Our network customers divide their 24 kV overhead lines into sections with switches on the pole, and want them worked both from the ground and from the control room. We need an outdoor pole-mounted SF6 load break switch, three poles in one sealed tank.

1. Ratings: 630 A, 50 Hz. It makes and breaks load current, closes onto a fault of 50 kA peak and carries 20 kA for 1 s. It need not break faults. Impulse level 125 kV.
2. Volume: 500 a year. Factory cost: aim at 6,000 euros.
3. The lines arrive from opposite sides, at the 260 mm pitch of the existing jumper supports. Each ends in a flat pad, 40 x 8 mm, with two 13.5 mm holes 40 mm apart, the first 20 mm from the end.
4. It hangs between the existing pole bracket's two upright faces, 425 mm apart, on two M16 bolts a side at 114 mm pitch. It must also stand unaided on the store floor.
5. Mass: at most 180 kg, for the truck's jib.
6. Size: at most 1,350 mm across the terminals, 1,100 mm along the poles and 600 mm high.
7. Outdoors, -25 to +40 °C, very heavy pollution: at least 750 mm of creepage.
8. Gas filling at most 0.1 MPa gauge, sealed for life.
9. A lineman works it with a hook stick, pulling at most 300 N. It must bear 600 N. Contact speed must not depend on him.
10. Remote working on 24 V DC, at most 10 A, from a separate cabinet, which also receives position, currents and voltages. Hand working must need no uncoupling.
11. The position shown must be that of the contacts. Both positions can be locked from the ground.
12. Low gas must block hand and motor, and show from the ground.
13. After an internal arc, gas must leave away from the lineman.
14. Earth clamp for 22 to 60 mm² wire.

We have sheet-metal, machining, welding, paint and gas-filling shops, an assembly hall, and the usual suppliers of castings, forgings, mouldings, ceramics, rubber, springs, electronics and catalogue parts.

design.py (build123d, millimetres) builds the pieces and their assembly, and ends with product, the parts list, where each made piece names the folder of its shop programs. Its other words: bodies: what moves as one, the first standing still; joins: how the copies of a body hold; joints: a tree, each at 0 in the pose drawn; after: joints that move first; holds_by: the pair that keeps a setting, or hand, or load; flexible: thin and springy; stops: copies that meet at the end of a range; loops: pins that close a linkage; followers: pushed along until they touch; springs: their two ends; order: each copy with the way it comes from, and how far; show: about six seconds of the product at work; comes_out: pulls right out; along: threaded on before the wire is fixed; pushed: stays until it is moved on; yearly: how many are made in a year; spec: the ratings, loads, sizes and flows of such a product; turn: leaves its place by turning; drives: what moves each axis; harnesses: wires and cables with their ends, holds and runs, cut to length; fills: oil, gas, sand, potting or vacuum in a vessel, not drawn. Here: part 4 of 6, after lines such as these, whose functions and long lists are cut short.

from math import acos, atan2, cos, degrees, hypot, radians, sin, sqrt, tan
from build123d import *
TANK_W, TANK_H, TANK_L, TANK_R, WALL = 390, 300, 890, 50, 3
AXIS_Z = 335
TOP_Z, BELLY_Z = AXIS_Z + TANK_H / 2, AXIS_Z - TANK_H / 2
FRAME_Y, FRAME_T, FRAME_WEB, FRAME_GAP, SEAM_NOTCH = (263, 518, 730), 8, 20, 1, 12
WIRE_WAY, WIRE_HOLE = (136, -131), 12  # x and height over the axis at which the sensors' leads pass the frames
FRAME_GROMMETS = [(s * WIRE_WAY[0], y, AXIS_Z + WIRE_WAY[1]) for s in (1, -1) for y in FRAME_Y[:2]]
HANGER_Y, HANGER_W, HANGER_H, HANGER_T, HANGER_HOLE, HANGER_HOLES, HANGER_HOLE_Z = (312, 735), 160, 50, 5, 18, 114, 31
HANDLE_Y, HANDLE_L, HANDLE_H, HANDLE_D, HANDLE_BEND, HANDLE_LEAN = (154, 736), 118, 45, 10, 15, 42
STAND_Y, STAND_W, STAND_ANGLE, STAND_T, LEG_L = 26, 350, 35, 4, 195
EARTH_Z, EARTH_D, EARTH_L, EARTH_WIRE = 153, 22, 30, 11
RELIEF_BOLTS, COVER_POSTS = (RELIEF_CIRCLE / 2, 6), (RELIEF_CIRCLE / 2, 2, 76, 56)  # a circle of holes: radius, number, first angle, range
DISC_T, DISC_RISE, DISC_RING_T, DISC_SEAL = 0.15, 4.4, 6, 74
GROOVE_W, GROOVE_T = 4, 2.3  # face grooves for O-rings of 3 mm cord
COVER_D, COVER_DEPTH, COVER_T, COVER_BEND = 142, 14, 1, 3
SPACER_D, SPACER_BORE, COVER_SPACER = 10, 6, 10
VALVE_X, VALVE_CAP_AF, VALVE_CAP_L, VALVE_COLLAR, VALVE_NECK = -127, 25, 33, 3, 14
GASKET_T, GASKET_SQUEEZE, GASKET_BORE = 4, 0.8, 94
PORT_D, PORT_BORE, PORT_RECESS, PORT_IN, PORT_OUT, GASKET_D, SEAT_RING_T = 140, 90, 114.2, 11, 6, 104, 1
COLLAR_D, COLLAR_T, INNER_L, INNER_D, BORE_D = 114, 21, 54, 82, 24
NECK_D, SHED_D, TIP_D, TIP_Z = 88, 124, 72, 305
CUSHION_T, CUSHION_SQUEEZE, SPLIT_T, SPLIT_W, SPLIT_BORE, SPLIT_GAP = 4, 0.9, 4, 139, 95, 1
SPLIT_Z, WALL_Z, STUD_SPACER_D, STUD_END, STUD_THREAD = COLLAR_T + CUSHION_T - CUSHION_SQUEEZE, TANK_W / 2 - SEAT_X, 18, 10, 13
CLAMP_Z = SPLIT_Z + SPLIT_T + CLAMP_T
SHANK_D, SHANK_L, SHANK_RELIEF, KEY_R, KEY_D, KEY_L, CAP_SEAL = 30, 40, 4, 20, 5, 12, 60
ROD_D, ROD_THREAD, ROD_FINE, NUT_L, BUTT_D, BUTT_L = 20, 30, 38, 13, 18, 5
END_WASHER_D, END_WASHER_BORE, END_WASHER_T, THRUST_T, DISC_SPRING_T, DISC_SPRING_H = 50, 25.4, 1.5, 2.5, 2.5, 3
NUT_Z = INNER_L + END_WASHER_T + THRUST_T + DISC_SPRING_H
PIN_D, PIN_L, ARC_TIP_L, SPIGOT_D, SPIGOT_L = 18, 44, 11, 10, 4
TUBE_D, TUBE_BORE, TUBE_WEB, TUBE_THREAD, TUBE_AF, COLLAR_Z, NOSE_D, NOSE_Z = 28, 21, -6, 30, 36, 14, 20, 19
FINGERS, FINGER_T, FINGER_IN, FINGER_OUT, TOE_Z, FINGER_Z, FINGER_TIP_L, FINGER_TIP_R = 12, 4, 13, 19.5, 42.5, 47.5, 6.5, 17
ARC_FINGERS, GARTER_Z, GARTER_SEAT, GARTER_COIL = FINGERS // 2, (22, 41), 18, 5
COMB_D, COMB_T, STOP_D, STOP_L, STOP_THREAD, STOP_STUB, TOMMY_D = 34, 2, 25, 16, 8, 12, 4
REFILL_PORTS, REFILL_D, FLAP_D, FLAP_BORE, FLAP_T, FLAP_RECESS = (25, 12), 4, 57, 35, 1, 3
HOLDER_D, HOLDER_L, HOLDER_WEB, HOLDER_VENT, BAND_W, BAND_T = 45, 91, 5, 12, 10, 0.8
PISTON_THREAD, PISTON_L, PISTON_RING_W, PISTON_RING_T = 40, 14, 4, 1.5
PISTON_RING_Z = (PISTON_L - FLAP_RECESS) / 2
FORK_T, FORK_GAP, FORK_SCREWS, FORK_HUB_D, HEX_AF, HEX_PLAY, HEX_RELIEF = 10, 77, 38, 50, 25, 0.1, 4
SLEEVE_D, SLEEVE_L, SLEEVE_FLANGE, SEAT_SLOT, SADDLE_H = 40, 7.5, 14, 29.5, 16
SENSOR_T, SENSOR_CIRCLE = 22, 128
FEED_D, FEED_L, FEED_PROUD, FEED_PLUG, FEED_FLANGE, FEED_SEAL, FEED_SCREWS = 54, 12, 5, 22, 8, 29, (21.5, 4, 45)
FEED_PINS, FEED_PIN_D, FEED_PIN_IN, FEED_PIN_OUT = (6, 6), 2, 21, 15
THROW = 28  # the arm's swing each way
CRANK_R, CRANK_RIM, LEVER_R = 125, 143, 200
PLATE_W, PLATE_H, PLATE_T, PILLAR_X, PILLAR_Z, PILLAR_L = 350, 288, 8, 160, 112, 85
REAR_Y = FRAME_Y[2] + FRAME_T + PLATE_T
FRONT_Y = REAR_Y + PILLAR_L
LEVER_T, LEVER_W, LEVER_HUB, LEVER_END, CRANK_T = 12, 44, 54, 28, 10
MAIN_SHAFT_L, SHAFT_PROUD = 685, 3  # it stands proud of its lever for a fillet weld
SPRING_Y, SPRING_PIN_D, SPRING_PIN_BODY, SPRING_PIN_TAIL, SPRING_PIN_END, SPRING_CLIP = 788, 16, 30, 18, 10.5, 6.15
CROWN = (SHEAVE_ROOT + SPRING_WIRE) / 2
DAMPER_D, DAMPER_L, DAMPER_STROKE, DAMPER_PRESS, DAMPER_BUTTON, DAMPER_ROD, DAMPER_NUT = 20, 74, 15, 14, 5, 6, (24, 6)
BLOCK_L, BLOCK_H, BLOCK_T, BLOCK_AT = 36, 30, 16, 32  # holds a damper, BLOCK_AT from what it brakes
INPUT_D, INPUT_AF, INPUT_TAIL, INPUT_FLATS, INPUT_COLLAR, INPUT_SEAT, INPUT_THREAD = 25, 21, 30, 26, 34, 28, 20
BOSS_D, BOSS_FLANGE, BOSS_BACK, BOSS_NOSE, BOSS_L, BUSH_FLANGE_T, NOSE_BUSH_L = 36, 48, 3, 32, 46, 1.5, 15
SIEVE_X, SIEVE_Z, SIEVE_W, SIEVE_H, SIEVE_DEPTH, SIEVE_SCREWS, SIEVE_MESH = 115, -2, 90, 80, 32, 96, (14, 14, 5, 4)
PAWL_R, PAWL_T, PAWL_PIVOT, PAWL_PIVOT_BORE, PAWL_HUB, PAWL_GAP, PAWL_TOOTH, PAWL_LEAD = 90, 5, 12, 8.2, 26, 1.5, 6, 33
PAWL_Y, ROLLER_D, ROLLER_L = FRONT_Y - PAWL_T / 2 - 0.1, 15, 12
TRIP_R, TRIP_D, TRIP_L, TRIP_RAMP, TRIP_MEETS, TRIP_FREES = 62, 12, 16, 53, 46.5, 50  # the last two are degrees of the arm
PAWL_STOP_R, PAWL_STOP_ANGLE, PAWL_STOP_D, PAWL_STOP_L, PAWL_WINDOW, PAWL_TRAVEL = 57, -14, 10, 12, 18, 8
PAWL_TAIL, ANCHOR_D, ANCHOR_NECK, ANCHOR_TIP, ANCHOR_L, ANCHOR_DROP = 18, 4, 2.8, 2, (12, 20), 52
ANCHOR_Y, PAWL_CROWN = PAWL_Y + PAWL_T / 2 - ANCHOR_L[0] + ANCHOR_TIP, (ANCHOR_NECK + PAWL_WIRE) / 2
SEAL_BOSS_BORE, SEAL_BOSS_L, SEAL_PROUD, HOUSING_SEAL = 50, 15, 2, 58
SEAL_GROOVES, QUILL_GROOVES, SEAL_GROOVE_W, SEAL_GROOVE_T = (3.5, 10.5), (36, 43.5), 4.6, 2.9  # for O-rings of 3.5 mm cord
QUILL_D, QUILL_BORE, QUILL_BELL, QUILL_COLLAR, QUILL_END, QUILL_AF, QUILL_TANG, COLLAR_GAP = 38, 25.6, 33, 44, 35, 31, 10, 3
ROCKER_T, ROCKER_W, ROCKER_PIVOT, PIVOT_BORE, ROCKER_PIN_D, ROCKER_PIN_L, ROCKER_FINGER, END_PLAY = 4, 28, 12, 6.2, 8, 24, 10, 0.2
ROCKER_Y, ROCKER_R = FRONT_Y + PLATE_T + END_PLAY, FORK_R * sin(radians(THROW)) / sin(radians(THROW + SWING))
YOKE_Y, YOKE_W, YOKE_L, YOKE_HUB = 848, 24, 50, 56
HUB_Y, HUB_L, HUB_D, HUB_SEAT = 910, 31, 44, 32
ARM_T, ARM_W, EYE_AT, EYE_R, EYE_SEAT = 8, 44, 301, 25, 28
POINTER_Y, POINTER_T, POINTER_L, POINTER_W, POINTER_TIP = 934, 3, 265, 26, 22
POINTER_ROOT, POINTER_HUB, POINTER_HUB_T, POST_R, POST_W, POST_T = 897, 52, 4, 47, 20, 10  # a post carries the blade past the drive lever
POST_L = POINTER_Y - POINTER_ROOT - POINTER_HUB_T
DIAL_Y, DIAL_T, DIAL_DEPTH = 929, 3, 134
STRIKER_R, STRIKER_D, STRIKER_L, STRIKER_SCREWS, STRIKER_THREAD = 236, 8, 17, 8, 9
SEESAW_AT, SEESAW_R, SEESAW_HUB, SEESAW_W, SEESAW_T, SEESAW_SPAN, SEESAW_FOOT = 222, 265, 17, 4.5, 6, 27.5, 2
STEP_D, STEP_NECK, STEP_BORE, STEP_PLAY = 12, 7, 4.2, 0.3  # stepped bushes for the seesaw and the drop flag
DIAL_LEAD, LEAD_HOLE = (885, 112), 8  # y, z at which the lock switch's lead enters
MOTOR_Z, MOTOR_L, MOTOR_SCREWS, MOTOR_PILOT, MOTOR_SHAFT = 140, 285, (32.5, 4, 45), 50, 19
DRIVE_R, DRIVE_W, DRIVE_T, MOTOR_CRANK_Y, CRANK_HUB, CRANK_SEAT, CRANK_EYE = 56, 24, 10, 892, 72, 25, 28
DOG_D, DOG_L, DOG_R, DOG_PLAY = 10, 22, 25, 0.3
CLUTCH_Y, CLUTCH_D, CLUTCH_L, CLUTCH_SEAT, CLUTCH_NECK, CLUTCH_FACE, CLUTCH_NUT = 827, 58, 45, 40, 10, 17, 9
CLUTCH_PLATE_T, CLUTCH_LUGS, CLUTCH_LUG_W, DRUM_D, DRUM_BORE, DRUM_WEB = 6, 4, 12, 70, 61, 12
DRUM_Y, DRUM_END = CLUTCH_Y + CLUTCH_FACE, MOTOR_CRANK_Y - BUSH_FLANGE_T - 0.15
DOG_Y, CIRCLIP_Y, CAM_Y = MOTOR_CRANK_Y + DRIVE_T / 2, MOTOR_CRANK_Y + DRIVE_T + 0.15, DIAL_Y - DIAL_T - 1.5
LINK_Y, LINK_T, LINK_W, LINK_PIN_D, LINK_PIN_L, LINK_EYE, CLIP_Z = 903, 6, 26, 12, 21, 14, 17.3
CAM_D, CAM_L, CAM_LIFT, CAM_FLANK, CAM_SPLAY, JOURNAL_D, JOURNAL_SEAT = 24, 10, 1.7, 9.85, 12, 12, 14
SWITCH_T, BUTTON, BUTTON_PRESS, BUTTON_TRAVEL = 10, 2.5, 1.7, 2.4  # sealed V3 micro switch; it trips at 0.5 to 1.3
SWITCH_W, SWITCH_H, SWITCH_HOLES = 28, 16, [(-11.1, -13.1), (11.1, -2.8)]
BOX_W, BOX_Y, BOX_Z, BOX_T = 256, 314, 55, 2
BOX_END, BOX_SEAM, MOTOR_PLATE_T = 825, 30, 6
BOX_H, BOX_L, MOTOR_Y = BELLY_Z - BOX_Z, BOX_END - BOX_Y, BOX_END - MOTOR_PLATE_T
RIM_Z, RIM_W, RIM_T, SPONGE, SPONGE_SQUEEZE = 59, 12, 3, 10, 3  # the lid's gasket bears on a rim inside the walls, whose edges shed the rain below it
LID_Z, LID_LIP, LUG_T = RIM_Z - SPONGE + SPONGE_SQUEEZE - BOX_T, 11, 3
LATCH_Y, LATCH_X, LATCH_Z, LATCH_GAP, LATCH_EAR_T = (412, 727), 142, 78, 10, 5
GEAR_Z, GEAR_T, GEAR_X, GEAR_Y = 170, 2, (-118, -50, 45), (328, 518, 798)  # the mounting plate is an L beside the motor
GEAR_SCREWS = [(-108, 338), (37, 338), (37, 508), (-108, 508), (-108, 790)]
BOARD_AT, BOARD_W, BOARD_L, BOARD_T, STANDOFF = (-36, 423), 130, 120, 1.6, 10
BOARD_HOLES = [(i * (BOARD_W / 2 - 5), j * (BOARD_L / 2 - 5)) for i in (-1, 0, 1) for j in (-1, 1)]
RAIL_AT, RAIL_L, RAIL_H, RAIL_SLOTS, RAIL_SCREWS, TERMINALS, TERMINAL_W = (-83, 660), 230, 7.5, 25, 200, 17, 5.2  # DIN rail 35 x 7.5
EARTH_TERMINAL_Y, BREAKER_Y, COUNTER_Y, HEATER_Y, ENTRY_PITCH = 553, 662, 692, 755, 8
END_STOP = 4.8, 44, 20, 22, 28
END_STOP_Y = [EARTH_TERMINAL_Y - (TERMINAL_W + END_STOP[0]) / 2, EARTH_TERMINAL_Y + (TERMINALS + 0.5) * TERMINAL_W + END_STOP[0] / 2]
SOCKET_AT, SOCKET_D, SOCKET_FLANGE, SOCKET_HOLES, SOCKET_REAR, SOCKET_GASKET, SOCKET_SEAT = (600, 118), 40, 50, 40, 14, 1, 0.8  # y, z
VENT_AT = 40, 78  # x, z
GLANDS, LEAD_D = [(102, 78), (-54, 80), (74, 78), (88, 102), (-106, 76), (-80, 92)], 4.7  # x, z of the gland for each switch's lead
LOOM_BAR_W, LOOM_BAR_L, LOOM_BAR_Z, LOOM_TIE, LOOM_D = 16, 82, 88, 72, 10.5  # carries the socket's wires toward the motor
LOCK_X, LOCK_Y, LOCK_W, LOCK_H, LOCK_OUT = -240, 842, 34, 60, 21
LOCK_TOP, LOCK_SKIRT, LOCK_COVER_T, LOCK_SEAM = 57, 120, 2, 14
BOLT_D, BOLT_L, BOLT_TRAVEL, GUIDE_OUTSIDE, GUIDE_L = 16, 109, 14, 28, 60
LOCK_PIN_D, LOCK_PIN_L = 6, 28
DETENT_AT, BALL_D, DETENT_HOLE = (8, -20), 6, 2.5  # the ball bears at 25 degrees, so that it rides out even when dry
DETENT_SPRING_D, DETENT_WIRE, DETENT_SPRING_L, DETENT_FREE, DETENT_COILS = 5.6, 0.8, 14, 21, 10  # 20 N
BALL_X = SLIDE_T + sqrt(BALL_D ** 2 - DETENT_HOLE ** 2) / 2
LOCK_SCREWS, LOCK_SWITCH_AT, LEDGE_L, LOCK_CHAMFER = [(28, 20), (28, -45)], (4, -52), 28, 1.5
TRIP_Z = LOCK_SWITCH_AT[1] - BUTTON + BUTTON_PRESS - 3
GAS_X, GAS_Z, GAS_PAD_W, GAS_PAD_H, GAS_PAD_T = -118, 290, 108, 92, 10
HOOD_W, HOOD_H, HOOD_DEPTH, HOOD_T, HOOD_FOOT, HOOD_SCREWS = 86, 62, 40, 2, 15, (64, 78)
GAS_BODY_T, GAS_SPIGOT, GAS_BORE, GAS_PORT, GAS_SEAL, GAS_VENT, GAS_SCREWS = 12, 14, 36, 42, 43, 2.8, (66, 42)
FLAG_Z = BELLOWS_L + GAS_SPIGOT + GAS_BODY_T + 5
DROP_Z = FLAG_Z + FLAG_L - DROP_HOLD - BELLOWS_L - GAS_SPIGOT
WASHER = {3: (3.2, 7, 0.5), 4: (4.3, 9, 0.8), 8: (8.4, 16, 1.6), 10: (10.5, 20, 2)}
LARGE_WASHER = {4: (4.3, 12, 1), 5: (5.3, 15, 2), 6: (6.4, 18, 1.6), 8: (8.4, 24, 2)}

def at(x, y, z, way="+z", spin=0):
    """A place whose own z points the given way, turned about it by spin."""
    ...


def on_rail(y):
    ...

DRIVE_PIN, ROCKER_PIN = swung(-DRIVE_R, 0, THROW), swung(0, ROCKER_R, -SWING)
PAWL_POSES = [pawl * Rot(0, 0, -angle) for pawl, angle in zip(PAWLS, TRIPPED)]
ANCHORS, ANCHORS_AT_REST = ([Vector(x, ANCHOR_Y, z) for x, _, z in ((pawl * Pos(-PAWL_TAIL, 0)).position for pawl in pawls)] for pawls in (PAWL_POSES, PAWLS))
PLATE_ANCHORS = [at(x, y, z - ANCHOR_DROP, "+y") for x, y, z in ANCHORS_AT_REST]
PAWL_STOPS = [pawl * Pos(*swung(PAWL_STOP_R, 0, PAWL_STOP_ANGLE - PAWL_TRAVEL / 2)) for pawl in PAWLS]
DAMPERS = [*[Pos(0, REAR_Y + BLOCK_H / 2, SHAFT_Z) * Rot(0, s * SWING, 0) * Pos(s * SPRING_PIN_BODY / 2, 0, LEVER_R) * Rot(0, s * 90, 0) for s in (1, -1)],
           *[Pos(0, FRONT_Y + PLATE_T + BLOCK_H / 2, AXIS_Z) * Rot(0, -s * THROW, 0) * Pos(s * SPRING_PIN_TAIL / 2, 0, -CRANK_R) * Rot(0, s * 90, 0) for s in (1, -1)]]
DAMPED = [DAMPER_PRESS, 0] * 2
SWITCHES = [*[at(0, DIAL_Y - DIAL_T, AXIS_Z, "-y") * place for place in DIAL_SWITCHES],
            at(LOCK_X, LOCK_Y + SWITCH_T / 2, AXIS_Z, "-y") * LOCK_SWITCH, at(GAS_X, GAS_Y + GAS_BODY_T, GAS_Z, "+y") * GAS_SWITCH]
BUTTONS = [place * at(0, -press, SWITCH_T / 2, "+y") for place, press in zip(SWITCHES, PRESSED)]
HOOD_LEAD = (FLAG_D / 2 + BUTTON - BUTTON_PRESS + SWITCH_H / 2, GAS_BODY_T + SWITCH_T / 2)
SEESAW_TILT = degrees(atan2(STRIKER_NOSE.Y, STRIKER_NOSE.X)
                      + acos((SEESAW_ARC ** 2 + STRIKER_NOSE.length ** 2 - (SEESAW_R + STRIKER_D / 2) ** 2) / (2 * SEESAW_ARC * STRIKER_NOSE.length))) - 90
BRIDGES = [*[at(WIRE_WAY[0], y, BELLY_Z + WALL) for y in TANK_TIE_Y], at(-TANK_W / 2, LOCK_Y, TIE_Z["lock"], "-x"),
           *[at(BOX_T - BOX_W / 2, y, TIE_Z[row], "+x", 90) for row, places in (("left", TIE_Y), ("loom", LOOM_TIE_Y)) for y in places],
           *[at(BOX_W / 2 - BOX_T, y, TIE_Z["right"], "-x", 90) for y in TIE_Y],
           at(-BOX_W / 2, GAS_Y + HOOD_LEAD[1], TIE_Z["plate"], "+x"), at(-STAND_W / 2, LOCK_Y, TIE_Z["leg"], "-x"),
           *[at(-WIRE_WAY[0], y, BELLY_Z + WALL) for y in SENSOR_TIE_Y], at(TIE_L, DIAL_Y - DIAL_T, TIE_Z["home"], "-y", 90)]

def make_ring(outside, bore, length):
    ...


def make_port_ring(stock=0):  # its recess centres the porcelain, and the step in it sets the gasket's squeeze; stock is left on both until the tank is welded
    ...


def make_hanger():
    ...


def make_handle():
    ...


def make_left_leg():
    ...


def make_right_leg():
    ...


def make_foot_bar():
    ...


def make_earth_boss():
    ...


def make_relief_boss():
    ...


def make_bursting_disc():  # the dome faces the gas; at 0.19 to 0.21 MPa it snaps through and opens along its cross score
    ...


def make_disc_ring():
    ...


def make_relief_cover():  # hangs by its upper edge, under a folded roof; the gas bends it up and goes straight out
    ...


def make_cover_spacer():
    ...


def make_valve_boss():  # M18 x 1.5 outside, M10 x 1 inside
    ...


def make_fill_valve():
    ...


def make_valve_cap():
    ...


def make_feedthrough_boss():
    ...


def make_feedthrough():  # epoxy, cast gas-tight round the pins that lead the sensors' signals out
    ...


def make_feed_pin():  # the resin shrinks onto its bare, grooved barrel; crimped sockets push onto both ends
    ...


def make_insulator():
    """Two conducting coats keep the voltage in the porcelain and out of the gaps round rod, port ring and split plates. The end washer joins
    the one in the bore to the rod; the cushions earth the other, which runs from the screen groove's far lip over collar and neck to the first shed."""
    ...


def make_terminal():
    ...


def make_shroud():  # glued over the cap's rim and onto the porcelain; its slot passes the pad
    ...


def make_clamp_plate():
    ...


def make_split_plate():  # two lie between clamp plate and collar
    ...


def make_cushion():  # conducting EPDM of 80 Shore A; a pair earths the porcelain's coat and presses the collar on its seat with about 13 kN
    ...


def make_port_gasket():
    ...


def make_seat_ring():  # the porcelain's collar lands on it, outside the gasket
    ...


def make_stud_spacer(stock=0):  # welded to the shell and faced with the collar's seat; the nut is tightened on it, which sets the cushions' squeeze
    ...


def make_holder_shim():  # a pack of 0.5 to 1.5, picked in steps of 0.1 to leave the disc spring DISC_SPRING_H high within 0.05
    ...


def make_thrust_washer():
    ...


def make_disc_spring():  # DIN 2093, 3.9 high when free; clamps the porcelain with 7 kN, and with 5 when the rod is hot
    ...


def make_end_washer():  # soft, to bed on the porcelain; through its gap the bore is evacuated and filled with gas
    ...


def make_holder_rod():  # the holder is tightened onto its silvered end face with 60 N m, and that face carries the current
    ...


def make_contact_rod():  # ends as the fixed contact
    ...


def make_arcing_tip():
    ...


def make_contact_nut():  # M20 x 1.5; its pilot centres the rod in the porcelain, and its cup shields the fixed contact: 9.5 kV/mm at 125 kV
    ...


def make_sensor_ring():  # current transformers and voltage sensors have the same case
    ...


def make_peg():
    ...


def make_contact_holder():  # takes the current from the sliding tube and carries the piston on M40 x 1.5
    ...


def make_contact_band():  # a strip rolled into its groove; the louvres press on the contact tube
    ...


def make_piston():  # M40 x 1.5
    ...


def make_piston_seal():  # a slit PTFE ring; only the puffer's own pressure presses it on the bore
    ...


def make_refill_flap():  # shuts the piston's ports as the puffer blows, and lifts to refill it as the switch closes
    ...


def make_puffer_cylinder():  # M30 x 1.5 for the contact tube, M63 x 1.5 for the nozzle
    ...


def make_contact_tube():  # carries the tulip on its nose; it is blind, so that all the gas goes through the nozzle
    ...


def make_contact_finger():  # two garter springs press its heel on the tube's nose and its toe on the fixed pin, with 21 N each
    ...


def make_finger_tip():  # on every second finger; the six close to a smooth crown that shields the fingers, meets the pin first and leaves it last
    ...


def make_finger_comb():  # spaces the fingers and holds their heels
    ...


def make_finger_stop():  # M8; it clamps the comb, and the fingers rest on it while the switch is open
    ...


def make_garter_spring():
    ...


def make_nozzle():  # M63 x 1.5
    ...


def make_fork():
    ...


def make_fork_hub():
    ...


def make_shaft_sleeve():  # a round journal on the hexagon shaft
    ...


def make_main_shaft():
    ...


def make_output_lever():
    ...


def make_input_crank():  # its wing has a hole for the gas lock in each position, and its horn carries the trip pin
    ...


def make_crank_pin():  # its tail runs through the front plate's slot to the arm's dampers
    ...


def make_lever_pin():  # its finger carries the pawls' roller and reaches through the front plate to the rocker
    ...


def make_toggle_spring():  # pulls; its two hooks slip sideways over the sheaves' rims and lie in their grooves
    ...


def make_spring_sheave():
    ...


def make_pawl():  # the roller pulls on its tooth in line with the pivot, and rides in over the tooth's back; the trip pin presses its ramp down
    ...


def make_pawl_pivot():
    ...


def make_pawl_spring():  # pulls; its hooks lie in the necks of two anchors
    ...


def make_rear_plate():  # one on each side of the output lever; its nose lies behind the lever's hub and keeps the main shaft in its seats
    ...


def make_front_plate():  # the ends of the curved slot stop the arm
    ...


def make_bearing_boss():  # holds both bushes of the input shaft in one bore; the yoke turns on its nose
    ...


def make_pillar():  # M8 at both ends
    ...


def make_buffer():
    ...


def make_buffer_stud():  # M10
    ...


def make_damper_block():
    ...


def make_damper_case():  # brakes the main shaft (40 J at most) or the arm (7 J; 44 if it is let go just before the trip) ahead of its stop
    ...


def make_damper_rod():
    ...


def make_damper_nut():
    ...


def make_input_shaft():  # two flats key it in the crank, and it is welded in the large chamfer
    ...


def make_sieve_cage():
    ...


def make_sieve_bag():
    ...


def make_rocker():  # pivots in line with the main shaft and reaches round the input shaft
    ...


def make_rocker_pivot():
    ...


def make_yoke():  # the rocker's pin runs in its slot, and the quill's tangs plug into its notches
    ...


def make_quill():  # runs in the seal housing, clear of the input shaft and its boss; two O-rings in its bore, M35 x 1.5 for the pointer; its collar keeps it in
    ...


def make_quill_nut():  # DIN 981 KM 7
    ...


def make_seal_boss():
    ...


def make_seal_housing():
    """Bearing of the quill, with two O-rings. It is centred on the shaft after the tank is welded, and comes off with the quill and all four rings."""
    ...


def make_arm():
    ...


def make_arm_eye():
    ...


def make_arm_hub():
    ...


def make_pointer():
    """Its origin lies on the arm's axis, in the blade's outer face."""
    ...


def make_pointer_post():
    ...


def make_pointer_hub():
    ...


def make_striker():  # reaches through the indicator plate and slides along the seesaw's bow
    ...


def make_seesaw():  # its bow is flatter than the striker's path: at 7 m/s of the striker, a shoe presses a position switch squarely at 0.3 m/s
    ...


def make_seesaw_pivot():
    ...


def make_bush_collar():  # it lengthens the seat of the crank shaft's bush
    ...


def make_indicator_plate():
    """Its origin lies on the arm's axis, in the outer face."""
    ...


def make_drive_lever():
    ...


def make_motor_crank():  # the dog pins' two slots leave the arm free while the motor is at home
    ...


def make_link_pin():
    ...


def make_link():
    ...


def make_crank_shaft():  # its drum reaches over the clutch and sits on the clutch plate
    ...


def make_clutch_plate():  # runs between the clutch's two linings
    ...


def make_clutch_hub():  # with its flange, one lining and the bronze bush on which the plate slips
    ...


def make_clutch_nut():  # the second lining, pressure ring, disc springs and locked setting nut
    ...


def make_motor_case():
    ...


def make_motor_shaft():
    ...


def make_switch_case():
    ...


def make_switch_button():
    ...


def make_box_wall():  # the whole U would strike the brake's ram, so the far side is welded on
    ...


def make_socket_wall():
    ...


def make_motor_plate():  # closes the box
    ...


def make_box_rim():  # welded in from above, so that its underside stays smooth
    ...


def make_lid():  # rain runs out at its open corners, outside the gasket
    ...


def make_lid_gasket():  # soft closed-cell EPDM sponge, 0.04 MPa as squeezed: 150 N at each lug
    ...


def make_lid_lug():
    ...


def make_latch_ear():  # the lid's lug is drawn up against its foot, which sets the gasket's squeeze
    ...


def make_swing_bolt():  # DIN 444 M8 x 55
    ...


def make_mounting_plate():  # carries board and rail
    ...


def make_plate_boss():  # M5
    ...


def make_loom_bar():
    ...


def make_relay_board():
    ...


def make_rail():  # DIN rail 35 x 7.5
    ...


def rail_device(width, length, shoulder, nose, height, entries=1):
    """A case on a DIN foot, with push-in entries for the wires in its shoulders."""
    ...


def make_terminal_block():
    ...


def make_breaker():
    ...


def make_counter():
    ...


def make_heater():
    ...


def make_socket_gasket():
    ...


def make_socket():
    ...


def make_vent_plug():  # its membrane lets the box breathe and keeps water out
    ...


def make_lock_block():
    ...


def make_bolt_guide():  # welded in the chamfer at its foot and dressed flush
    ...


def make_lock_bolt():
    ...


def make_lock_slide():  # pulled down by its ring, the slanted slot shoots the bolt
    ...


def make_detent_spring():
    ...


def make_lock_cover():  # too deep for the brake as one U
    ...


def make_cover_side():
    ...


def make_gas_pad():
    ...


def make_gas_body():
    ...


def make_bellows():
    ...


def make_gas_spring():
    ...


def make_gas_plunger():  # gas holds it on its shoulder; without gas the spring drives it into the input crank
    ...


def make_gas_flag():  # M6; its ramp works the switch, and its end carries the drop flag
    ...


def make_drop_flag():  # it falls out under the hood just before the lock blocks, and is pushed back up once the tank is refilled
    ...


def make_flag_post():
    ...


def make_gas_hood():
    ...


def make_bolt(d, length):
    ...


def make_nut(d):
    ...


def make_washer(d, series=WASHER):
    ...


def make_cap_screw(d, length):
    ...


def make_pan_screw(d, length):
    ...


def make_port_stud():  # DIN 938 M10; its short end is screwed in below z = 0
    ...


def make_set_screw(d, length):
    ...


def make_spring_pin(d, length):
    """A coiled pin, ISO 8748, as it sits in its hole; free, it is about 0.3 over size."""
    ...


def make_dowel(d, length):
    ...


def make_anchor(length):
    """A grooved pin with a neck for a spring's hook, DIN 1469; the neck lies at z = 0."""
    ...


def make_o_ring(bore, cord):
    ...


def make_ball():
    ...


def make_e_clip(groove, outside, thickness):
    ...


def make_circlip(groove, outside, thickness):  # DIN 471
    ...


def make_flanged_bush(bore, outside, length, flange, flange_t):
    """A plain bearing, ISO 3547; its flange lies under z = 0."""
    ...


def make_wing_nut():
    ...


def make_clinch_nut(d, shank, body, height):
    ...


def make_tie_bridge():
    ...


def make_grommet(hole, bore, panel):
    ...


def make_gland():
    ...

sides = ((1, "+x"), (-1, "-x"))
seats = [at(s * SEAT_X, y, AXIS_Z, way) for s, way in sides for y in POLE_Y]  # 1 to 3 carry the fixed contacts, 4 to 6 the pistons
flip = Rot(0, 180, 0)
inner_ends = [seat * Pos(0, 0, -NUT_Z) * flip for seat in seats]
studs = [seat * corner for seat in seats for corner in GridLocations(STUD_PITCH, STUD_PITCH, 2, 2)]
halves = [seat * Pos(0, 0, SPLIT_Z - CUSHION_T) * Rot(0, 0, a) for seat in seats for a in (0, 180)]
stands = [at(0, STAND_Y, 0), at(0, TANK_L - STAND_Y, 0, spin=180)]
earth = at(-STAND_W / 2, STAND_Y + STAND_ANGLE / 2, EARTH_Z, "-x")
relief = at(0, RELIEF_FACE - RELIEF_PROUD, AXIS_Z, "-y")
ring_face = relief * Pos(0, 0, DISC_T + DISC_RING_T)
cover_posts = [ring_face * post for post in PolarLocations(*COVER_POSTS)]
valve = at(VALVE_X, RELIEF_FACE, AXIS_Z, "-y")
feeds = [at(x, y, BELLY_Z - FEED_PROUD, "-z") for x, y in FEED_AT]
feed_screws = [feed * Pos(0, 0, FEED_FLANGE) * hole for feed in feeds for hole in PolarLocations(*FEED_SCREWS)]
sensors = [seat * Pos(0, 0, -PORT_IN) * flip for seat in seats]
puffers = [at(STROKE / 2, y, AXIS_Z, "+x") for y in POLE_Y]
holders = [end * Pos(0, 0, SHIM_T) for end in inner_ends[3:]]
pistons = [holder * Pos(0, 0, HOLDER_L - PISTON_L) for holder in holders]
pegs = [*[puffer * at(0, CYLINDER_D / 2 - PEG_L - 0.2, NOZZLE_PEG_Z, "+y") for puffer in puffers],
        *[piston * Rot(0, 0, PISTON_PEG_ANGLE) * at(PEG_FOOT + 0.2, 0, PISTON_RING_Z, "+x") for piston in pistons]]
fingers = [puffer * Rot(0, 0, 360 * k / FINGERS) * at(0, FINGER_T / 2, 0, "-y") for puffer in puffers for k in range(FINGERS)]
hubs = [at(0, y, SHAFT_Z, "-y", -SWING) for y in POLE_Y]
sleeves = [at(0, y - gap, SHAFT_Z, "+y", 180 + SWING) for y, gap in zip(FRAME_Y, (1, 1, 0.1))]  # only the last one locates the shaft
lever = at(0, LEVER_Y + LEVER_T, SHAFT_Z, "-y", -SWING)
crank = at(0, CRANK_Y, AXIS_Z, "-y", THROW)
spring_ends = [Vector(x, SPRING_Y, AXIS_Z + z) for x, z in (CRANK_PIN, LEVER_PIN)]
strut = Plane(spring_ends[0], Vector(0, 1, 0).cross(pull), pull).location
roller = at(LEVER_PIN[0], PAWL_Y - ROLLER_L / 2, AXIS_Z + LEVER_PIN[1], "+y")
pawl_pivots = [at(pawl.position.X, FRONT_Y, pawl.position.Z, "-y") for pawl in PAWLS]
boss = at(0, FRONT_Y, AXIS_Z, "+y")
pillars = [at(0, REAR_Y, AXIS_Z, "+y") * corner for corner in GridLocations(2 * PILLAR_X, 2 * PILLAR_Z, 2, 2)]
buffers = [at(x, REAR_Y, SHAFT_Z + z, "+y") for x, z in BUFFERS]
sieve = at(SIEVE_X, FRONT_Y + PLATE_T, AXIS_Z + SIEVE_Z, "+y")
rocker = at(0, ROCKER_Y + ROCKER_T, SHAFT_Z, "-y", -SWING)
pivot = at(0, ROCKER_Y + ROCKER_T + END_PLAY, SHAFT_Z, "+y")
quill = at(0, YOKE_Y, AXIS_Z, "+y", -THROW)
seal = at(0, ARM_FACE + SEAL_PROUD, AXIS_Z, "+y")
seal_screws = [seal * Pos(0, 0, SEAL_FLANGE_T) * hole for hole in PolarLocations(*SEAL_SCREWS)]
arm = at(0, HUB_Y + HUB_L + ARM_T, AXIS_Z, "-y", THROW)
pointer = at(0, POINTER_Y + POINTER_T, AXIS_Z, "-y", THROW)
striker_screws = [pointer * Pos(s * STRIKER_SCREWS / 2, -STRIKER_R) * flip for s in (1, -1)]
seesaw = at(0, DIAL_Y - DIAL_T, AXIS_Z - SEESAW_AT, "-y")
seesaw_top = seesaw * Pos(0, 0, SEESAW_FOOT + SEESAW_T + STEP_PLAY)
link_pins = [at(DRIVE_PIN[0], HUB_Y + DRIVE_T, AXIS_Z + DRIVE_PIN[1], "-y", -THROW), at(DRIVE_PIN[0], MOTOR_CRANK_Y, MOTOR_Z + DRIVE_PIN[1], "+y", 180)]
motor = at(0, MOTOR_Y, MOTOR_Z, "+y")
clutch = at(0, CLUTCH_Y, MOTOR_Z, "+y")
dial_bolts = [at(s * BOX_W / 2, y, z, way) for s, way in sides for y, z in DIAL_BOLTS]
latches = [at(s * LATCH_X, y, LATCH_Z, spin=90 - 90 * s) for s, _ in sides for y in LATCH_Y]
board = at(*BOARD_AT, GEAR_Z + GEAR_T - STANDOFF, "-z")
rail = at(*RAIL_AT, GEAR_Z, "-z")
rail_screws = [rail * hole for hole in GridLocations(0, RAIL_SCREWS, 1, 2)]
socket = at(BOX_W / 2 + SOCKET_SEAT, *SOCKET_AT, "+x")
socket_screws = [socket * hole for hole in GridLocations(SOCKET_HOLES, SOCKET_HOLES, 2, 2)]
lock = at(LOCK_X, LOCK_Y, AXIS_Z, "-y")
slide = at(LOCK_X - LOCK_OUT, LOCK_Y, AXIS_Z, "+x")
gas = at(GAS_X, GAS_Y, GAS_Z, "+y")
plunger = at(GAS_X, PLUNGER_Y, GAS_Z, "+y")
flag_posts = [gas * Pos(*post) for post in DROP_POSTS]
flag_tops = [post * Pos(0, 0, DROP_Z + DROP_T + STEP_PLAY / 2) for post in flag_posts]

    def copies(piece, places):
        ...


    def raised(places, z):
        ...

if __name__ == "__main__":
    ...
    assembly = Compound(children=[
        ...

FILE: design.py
        *copies(make_port_ring(), seats),  # Port ring
        *copies(make_port_stud(), raised(studs, SPLIT_Z)),  # Port stud
        *copies(make_hanger(), [at(0, HANGER_Y[0], TOP_Z), at(0, HANGER_Y[1], TOP_Z, spin=180)]),  # Hanger
        *copies(make_handle(), [Pos(s * (TANK_W / 2 - TANK_R), y, TOP_Z - TANK_R) * Rot(0, s * HANDLE_LEAN, 0) * Pos(0, 0, TANK_R) for s, _ in sides for y in HANDLE_Y]),  # Handle
        *copies(make_left_leg(), [stand * Pos(-STAND_W / 2, 0) for stand in stands]),  # Left leg
        *copies(make_right_leg(), [stand * Pos(STAND_W / 2, 0) for stand in stands]),  # Right leg
        *copies(make_foot_bar(), stands),  # Foot bar
        earth * make_earth_boss(),  # Earth boss-1
        earth * Pos(0, 0, EARTH_L) * make_nut(12),  # Earth nut-1
        earth * Pos(0, 0, EARTH_L + 20) * make_bolt(12, 30),  # Earth bolt-1
        relief * make_relief_boss(),  # Relief boss-1
        relief * Pos(0, 0, -GROOVE_T / 2) * make_o_ring(DISC_SEAL - 3, 3),  # Disc seal-1
        relief * make_bursting_disc(),  # Bursting disc-1
        relief * Pos(0, 0, DISC_T) * make_disc_ring(),  # Disc ring-1
        *copies(make_bolt(6, 16), [ring_face * hole for hole in PolarLocations(*RELIEF_BOLTS)]),  # Disc bolt
        *copies(make_cover_spacer(), cover_posts),  # Cover spacer
        ring_face * Pos(0, 0, COVER_SPACER) * flip * make_relief_cover(),  # Relief cover-1
        *copies(make_pan_screw(5, 16), raised(cover_posts, COVER_SPACER + COVER_T)),  # Cover screw
        valve * make_valve_boss(),  # Valve boss-1
        valve * Pos(0, 0, VALVE_COLLAR + VALVE_NECK) * make_fill_valve(),  # Fill valve-1
        valve * Pos(0, 0, VALVE_COLLAR + 0.6) * make_o_ring(18, 1.5),  # Cap seal-1
        valve * Pos(0, 0, VALVE_COLLAR) * Rot(0, 0, 15) * make_valve_cap(),  # Valve cap-1
        *copies(make_feedthrough_boss(), feeds),  # Feedthrough boss
        *copies(make_o_ring(FEED_SEAL - 3, 3), raised(feeds, -GROOVE_T / 2)),  # Feedthrough seal
        *copies(make_feedthrough(), feeds),  # Feedthrough
        *copies(make_feed_pin(), [feed * pin for feed in feeds for pin in PolarLocations(*FEED_PINS)]),  # Feed pin
        *copies(make_washer(4), feed_screws),  # Feed washer
        *copies(make_cap_screw(4, 16), raised(feed_screws, WASHER[4][2])),  # Feed screw

        *copies(make_insulator(), seats),  # Insulator
        *copies(make_port_gasket(), raised(seats, GASKET_SQUEEZE - GASKET_T)),  # Port gasket
        *copies(make_seat_ring(), raised(seats, -SEAT_RING_T)),  # Seat ring
        *copies(make_stud_spacer(), raised(studs, WALL_Z)),  # Stud spacer
        *copies(make_cushion(), halves),  # Cushion
        *copies(make_split_plate(), raised(halves, CUSHION_T)),  # Split plate
        *copies(make_clamp_plate(), [seat * Pos(0, 0, CLAMP_Z) * flip for seat in seats]),  # Clamp plate
        *copies(make_washer(10), raised(studs, CLAMP_Z)),  # Port washer
        *copies(make_nut(10), raised(studs, CLAMP_Z + WASHER[10][2])),  # Port nut

        *copies(make_shroud(), raised(seats, TIP_Z)),  # Shroud
        *copies(make_terminal(), raised(seats, TIP_Z)),  # Terminal
        *copies(make_o_ring(CAP_SEAL - 3, 3), raised(seats, TIP_Z + GROOVE_T / 2)),  # Terminal seal
        *copies(make_spring_pin(KEY_D, KEY_L), [seat * Pos(s * KEY_R, 0, TIP_Z - KEY_L / 2) for seat in seats for s in (1, -1)]),  # Key pin
        *copies(make_contact_rod(), raised(seats[:3], TIP_Z - SHANK_L)),  # Contact rod
        *copies(make_arcing_tip(), raised(inner_ends[:3], NUT_L + PIN_L)),  # Arcing tip
        *copies(make_holder_rod(), raised(seats[3:], TIP_Z - SHANK_L)),  # Holder rod
        *copies(make_end_washer(), raised(inner_ends, INNER_L - NUT_Z)),  # End washer
        *copies(make_thrust_washer(), raised(inner_ends, -THRUST_T - DISC_SPRING_H)),  # Thrust washer
        *copies(make_disc_spring(), raised(inner_ends, -DISC_SPRING_H)),  # Disc spring
        *copies(make_contact_nut(), inner_ends[:3]),  # Contact nut
        *copies(make_sensor_ring(), sensors[:3]),  # Current transformer
        *copies(make_sensor_ring(), sensors[3:]),  # Voltage sensor
        *copies(make_cap_screw(5, 30), [place * Pos(s * SENSOR_CIRCLE / 2, 0, SENSOR_T) for place in sensors for s in (1, -1)]),  # Sensor screw

        *copies(make_holder_shim(), inner_ends[3:]),  # Holder shim
        *copies(make_contact_holder(), holders),  # Contact holder
        *copies(make_contact_band(), raised(holders, HOLDER_L - (PISTON_L + BAND_W) / 2)),  # Contact band
        *copies(make_piston(), pistons),  # Piston
        *copies(make_piston_seal(), raised(pistons, PISTON_RING_Z - PISTON_RING_W / 2)),  # Piston seal
        *copies(make_refill_flap(), raised(holders, HOLDER_L - FLAP_RECESS)),  # Refill flap
        *copies(make_puffer_cylinder(), puffers),  # Puffer cylinder
        *copies(make_contact_tube(), puffers),  # Contact tube
        *copies(make_finger_comb(), raised(puffers, NOSE_Z)),  # Finger comb
        *copies(make_finger_stop(), raised(puffers, NOSE_Z + COMB_T)),  # Finger stop
        *copies(make_contact_finger(), fingers),  # Contact finger
        *copies(make_finger_tip(), [puffer * Pos(0, 0, FINGER_Z) * Rot(0, 0, 360 * k / ARC_FINGERS) for puffer in puffers for k in range(ARC_FINGERS)]),  # Finger tip
        *copies(make_garter_spring(), [puffer * Pos(0, 0, z) for puffer in puffers for z in GARTER_Z]),  # Garter spring
        *copies(make_nozzle(), puffers),  # Nozzle
        *copies(make_peg(), pegs),  # Peg
        *copies(make_fork_hub(), hubs),  # Fork hub
        *copies(make_fork(), [hub * turn * Pos(0, 0, FORK_GAP / 2) for hub in hubs for turn in (Rot(), flip)]),  # Fork
        *copies(make_cap_screw(5, 20), [hub * turn * Pos(s * FORK_SCREWS / 2, 0, FORK_GAP / 2 + FORK_T) for hub in hubs for turn in (Rot(), flip) for s in (1, -1)]),  # Fork screw
        *copies(make_shaft_sleeve(), sleeves),  # Shaft sleeve
        *copies(make_set_screw(8, 12), [place * Rot(0, -90, 0) * Pos(0, 0, HEX_AF / 2 + 12) for place in hubs + raised(sleeves, -SLEEVE_FLANGE / 2)]),  # Set screw
        lever * Pos(0, 0, -SHAFT_PROUD) * make_main_shaft(),  # Main shaft-1

        lever * make_output_lever(),  # Output lever-1
        crank * make_input_crank(),  # Input crank-1
        crank * Pos(0, -CRANK_R, CRANK_T) * make_crank_pin(),  # Crank pin-1
        lever * Pos(0, LEVER_R) * flip * make_lever_pin(),  # Lever pin-1
        *copies(make_spring_sheave(), [at(*end, "+y") for end in spring_ends]),  # Spring sheave
        strut * Pos(0, 0, -CROWN) * make_toggle_spring(),  # Toggle spring-1
        *copies(make_e_clip(12, 23, 1.3), raised([at(*spring_ends[0], "-y"), at(*spring_ends[1], "+y")], SPRING_CLIP)),  # Eye clip
        roller * Pos(0, 0, END_PLAY / 2) * make_ring(ROLLER_D, ROCKER_FINGER, ROLLER_L),  # Latch roller-1
        roller * Pos(0, 0, ROLLER_L + END_PLAY) * make_e_clip(8, 16, 1),  # Roller clip-1
        crank * Pos(0, TRIP_R, CRANK_T) * flip * make_dowel(TRIP_D, TRIP_L),  # Trip pin-1
        *copies(make_pawl(), PAWL_POSES),  # Pawl
        *copies(make_pawl_pivot(), pawl_pivots),  # Pawl pivot
        *copies(make_washer(8, LARGE_WASHER), raised(pawl_pivots, PAWL_T + END_PLAY)),  # Pawl washer
        *copies(make_bolt(8, 16), raised(pawl_pivots, PAWL_T + END_PLAY + LARGE_WASHER[8][2])),  # Pawl bolt
        *copies(make_spring_pin(PAWL_STOP_D, PAWL_STOP_L), [at(stop.position.X, PAWL_Y - PAWL_T / 2, stop.position.Z, "+y") for stop in PAWL_STOPS]),  # Pawl stop
        *copies(make_anchor(ANCHOR_L[0]), [at(*anchor, "+y") for anchor in ANCHORS]),  # Pawl anchor
        *copies(make_anchor(ANCHOR_L[1]), PLATE_ANCHORS),  # Plate anchor
        *copies(make_pawl_spring(), [Pos((low.position + high) / 2 - (0, 0, ANCHOR_DROP / 2 + PAWL_CROWN)) for low, high in zip(PLATE_ANCHORS, ANCHORS)]),  # Pawl spring
        *copies(make_rear_plate(), [at(0, REAR_Y, AXIS_Z, "-y"), at(0, REAR_Y - PLATE_T, AXIS_Z, "+y")]),  # Rear plate
        at(0, FRONT_Y + PLATE_T, AXIS_Z, "-y") * make_front_plate(),  # Front plate-1
        *copies(make_pillar(), pillars),  # Pillar
        *copies(make_washer(8), raised(pillars, PILLAR_L + PLATE_T)),  # Pillar washer
        *copies(make_bolt(8, 20), raised(pillars, PILLAR_L + PLATE_T + WASHER[8][2])),  # Pillar bolt
        *copies(make_buffer(), buffers),  # Buffer
        *copies(make_buffer_stud(), buffers),  # Buffer stud
        *copies(make_nut(10), [place * flip for place in raised(buffers, -PLATE_T)]),  # Buffer nut
        *copies(make_damper_block(), raised(DAMPERS, BLOCK_AT)),  # Damper block
        *copies(make_damper_case(), raised(DAMPERS, DAMPER_BUTTON + DAMPER_STROKE - DAMPER_PRESS)),  # Damper case
        *copies(make_damper_rod(), [place * Pos(0, 0, press - DAMPER_PRESS) for place, press in zip(DAMPERS, DAMPED)]),  # Damper rod
        *copies(make_damper_nut(), raised(DAMPERS, BLOCK_AT + BLOCK_T / 2)),  # Damper nut
        boss * make_bearing_boss(),  # Bearing boss-1
        boss * Pos(0, 0, -BOSS_BACK) * make_flanged_bush(INPUT_D, INPUT_SEAT, 11.5, 35, BUSH_FLANGE_T),  # Input bush-1
        boss * Pos(0, 0, BOSS_L - NOSE_BUSH_L - 0.5) * make_ring(INPUT_SEAT, INPUT_D, NOSE_BUSH_L),  # Nose bush-1
        crank * flip * make_input_shaft(),  # Input shaft-1
        sieve * make_sieve_cage(),  # Sieve cage-1
        sieve * make_sieve_bag(),  # Sieve bag-1
        *copies(make_pan_screw(5, 8), [sieve * Pos(0, s * SIEVE_SCREWS / 2, HOOD_T) for s in (1, -1)]),  # Cage screw

        rocker * make_rocker(),  # Rocker-1
        rocker * Pos(0, ROCKER_R, ROCKER_T) * flip * make_dowel(ROCKER_PIN_D, ROCKER_PIN_L),  # Rocker pin-1
        pivot * flip * make_rocker_pivot(),  # Rocker pivot-1
        pivot * make_washer(6, LARGE_WASHER),  # Pivot washer-1
        pivot * Pos(0, 0, LARGE_WASHER[6][2]) * make_bolt(6, 12),  # Pivot bolt-1
        quill * make_quill(),  # Quill-1
        quill * make_yoke(),  # Yoke-1
        quill * Pos(0, 0, POINTER_ROOT + POINTER_HUB_T - YOKE_Y) * make_quill_nut(),  # Quill nut-1
        *copies(make_o_ring(INPUT_D - 0.5, 3.5), [quill * Pos(0, 0, z) for z in QUILL_GROOVES]),  # Shaft seal
        seal * make_seal_boss(),  # Seal boss-1
        seal * Pos(0, 0, -GROOVE_T / 2) * make_o_ring(HOUSING_SEAL - 3, 3),  # Housing seal-1
        seal * make_seal_housing(),  # Seal housing-1
        *copies(make_washer(5, LARGE_WASHER), seal_screws),  # Housing washer
        *copies(make_cap_screw(5, 16), raised(seal_screws, LARGE_WASHER[5][2])),  # Housing screw
        *copies(make_o_ring(QUILL_D - 0.5, 3.5), [seal * Pos(0, 0, z) for z in SEAL_GROOVES]),  # Quill seal

        arm * make_arm(),  # Arm-1
        *copies(make_arm_eye(), [arm * Rot(0, 0, a) * Pos(-EYE_AT, 0, ARM_T / 2) for a in (180, 0)]),  # Arm eye
        arm * Pos(0, 0, ARM_T + HUB_L) * flip * make_arm_hub(),  # Arm hub-1
        arm * Pos(0, 0, ARM_T + HUB_L - DRIVE_T) * make_drive_lever(),  # Drive lever-1
        arm * flip * make_washer(8),  # Arm washer-1
        arm * flip * Pos(0, 0, WASHER[8][2]) * make_bolt(8, 25),  # Arm bolt-1
        pointer * make_pointer(),  # Pointer-1
        pointer * Pos(0, -POST_R, POINTER_T) * make_pointer_post(),  # Pointer post-1
        pointer * Pos(0, 0, POINTER_T + POST_L) * make_pointer_hub(),  # Pointer hub-1
        pointer * Pos(0, -STRIKER_R, POINTER_T) * make_striker(),  # Striker-1
        *copies(make_washer(3), striker_screws),  # Striker washer
        *copies(make_pan_screw(3, 10), raised(striker_screws, WASHER[3][2])),  # Striker screw
        seesaw * make_seesaw_pivot(),  # Seesaw pivot-1
        seesaw * Pos(0, 0, SEESAW_FOOT + STEP_PLAY / 2) * Rot(0, 0, SEESAW_TILT) * make_seesaw(),  # Seesaw-1
        seesaw_top * make_washer(4, LARGE_WASHER),  # Seesaw washer-1
        seesaw_top * Pos(0, 0, LARGE_WASHER[4][2]) * make_pan_screw(4, 12),  # Seesaw screw-1
        at(0, DIAL_Y, AXIS_Z, "-y") * make_indicator_plate(),  # Indicator plate-1
        *copies(make_bolt(6, 12), raised(dial_bolts, DIAL_T)),  # Indicator bolt
        *copies(make_clinch_nut(6, 8.75, 11, 4), [place * flip for place in raised(dial_bolts, -BOX_T)]),  # Wall nut

        motor * make_motor_case(),  # Motor case-1
        motor * make_motor_shaft(),  # Motor shaft-1
        *copies(make_cap_screw(6, 16), [motor * Pos(0, 0, MOTOR_PLATE_T) * hole for hole in PolarLocations(*MOTOR_SCREWS)]),  # Motor screw
        clutch * make_clutch_hub(),  # Clutch hub-1
        clutch * Pos(0, 0, CLUTCH_FACE) * make_clutch_plate(),  # Clutch plate-1
        clutch * Pos(0, 0, CLUTCH_FACE + CLUTCH_PLATE_T) * make_clutch_nut(),  # Clutch nut-1
        at(0, DRUM_Y, MOTOR_Z, "+y") * make_crank_shaft(),  # Crank shaft-1
        at(0, CLUTCH_Y + CLUTCH_NECK / 2, MOTOR_Z - MOTOR_SHAFT / 2 - 8, "-z") * make_set_screw(6, 8),  # Coupling screw-1
        at(0, MOTOR_CRANK_Y + DRIVE_T, MOTOR_Z, "-y", THROW) * make_motor_crank(),  # Motor crank-1
        at(0, MOTOR_CRANK_Y, MOTOR_Z, "+y") * make_flanged_bush(CRANK_SEAT, CRANK_EYE, DRIVE_T + BUSH_FLANGE_T, 35, BUSH_FLANGE_T),  # Crank bearing-1
        *copies(make_dowel(DOG_D, DOG_L), [at(0, DRUM_END - DRUM_WEB + 1, MOTOR_Z + s * DOG_R, "+y") for s in (1, -1)]),  # Dog pin
        at(0, CIRCLIP_Y, MOTOR_Z, "+y") * make_circlip(23.9, 31, 1.2),  # Circlip-1
        at(0, DIAL_Y - DIAL_T, MOTOR_Z, "+y") * make_flanged_bush(JOURNAL_D, JOURNAL_SEAT, 6, 20, 1),  # Crank bush-1
        at(0, DIAL_Y, MOTOR_Z, "+y") * make_bush_collar(),  # Bush collar-1
        *copies(make_link_pin(), link_pins),  # Link pin
        *copies(make_e_clip(9, 18.5, 1.1), raised(link_pins, CLIP_Z)),  # Link clip
        at(DRIVE_PIN[0], LINK_Y + LINK_T, MOTOR_Z + DRIVE_PIN[1], "-y") * make_link(),  # Link-1
        *copies(make_ring(LINK_EYE, LINK_PIN_D, LINK_T), [at(DRIVE_PIN[0], LINK_Y, z + DRIVE_PIN[1], "+y") for z in (AXIS_Z, MOTOR_Z)]),  # Link bearing
        *copies(make_switch_case(), SWITCHES),  # Switch case
        *copies(make_switch_button(), BUTTONS),  # Switch button
        *copies(make_pan_screw(3, 14), [place * Pos(*hole, SWITCH_T) for place in SWITCHES for hole in SWITCH_HOLES]),  # Switch screw

        at(0, BOX_Y, BOX_Z) * make_box_wall(),  # Box wall-1
        at(0, BOX_Y, BOX_Z) * make_socket_wall(),  # Socket wall-1
        at(0, BOX_END, MOTOR_Z, "-y") * make_motor_plate(),  # Motor plate-1
        at(0, BOX_Y, RIM_Z) * make_box_rim(),  # Box rim-1
        at(0, BOX_Y + BOX_L / 2, LID_Z) * make_lid(),  # Lid-1
        at(0, (BOX_Y + BOX_T + MOTOR_Y) / 2, LID_Z + BOX_T) * make_lid_gasket(),  # Lid gasket-1
        *copies(make_lid_lug(), raised(latches, LID_Z - LUG_T - LATCH_Z)),  # Lid lug
        *copies(make_latch_ear(), [latch * at(0, s * (LATCH_GAP + LATCH_EAR_T) / 2, 0, "-y") for latch in latches for s in (1, -1)]),  # Latch ear
        *copies(make_spring_pin(8, 20), [latch * at(0, 10, 0, "-y") for latch in latches]),  # Latch pin
        *copies(make_swing_bolt(), latches),  # Swing bolt
        *copies(make_wing_nut(), [latch * at(0, 0, LID_Z - LUG_T - LATCH_Z, "-z", -60) for latch in latches]),  # Wing nut
        *copies(make_plate_boss(), [at(x, y, GEAR_Z + GEAR_T) for x, y in GEAR_SCREWS]),  # Plate boss
        at(0, 0, GEAR_Z) * make_mounting_plate(),  # Mounting plate-1
        *copies(make_pan_screw(5, 10), [at(x, y, GEAR_Z, "-z") for x, y in GEAR_SCREWS]),  # Plate screw
        *copies(make_ring(4.2, 3, STANDOFF), [board * Pos(*hole, -STANDOFF) for hole in BOARD_HOLES]),  # Standoff
        board * make_relay_board(),  # Relay board-1
        *copies(make_pan_screw(3, 6), [board * Pos(*hole, BOARD_T) for hole in BOARD_HOLES]),  # Board screw
        rail * make_rail(),  # Rail-1
        *copies(make_clinch_nut(5, 6.4, 8.7, 2), [place * flip for place in raised(rail_screws, -GEAR_T)]),  # Rail nut
        *copies(make_pan_screw(5, 8), raised(rail_screws, 1)),  # Rail screw
        on_rail(EARTH_TERMINAL_Y) * make_terminal_block(),  # Earth terminal-1
        *copies(make_terminal_block(), [on_rail(EARTH_TERMINAL_Y + (k + 1) * TERMINAL_W) for k in range(TERMINALS)]),  # Terminal block
        on_rail(BREAKER_Y) * make_breaker(),  # Breaker-1
        on_rail(COUNTER_Y) * make_counter(),  # Counter-1
        on_rail(HEATER_Y) * make_heater(),  # Heater-1
        *copies(rail_device(*END_STOP, entries=0), map(on_rail, END_STOP_Y)),  # End stop
        socket * Pos(0, 0, -SOCKET_SEAT) * make_socket_gasket(),  # Socket gasket-1
        socket * make_socket(),  # Socket-1
        *copies(make_pan_screw(4, 10), raised(socket_screws, 3)),  # Socket screw
        *copies(make_nut(4), [place * flip for place in raised(socket_screws, -SOCKET_SEAT - BOX_T)]),  # Socket nut
        *copies(make_gland(), [at(x, BOX_END, z, "+y") for x, z in GLANDS]),  # Gland
        at(VENT_AT[0], BOX_END, VENT_AT[1], "+y") * make_vent_plug(),  # Vent plug-1
        *copies(make_tie_bridge(), BRIDGES),  # Tie bridge
        at(BOX_W / 2 - BOX_T, SOCKET_AT[0], LOOM_BAR_Z, spin=90) * make_loom_bar(),  # Loom bar-1
        *copies(make_grommet(WIRE_HOLE, 4, FRAME_T), [at(*place, "+y") for place in FRAME_GROMMETS]),  # Frame grommet
        gas * at(HOOD_LEAD[0], HOOD_T - HOOD_H / 2, HOOD_LEAD[1], "-y") * make_grommet(LEAD_HOLE, 5, HOOD_T),  # Hood grommet-1
        at(-BOX_W / 2, *DIAL_LEAD, "-x") * make_grommet(LEAD_HOLE, 5, DIAL_T),  # Plate grommet-1

        lock * make_lock_block(),  # Lock block-1
        at(LOCK_X, LOCK_Y + LOCK_W / 2, AXIS_Z, "+y") * make_bolt_guide(),  # Bolt guide-1
        at(LOCK_X, LOCK_Y - BOLT_TRAVEL / 2, AXIS_Z, "+y") * make_lock_bolt(),  # Lock bolt-1

        slide * make_lock_slide(),  # Lock slide-1
        *copies(make_dowel(LOCK_PIN_D, LOCK_PIN_L), [slide * Pos(-BOLT_TRAVEL / 2, 0, 0.4), slide * Pos(0, TRIP_Z, 0.4)]),  # Lock pin
        slide * Pos(*DETENT_AT, BALL_X) * make_ball(),  # Detent ball-1
        slide * Pos(*DETENT_AT, BALL_X + BALL_D / 2 + DETENT_SPRING_L) * flip * make_detent_spring(),  # Detent spring-1
        slide * Pos(0, 0, -LOCK_COVER_T) * make_lock_cover(),  # Lock cover-1
        slide * Pos(0, 0, -LOCK_COVER_T) * make_cover_side(),  # Cover side-1
        *copies(make_bolt(6, 12), [lock * Pos(*hole, -LOCK_W / 2 - LOCK_COVER_T) * flip for hole in LOCK_SCREWS]),  # Lock screw
        gas * Pos(0, 0, -GAS_PAD_T) * make_gas_pad(),  # Gas pad-1
        gas * Pos(0, 0, -GROOVE_T / 2) * make_o_ring(GAS_SEAL - 3, 3),  # Gas seal-1
        gas * make_gas_body(),  # Gas body-1
        *copies(make_cap_screw(5, 20), [gas * Pos(0, 0, GAS_BODY_T) * hole for hole in GridLocations(*GAS_SCREWS, 2, 2)]),  # Gas screw
        plunger * make_gas_plunger(),  # Gas plunger-1
        plunger * make_bellows(),  # Bellows-1
        plunger * make_gas_spring(),  # Gas spring-1
        plunger * Pos(0, 0, FLAG_Z) * make_gas_flag(),  # Gas flag-1
        *copies(make_flag_post(), raised(flag_posts, GAS_BODY_T)),  # Flag post
        gas * Pos(0, 0, DROP_Z) * make_drop_flag(),  # Drop flag-1
        *copies(make_washer(4, LARGE_WASHER), flag_tops),  # Flag washer
        *copies(make_pan_screw(4, 25), raised(flag_tops, LARGE_WASHER[4][2])),  # Flag screw
        gas * make_gas_hood(),  # Gas hood-1
        *copies(make_bolt(5, 10), [gas * Pos(0, 0, HOOD_T) * hole for hole in GridLocations(*HOOD_SCREWS, 2, 2)]),  # Hood bolt
    ])


def names(piece, *numbers):
    return [f"{piece}-{n}" for n in numbers]


def batch(piece, count, k=1):
    """The k-th set of so many copies."""
    return names(piece, *range(count * (k - 1) + 1, count * k + 1))


def thread(male, d, pitch, start, end, x=0, y=0):
    return {"male": male, "d": d, "pitch": pitch, "from": [x, y, start], "to": [x, y, end]}


def rod_threads(length):
    return [thread(True, 16, 2, 0, ROD_THREAD), thread(True, ROD_D, 1.5, -length, ROD_FINE - length)]
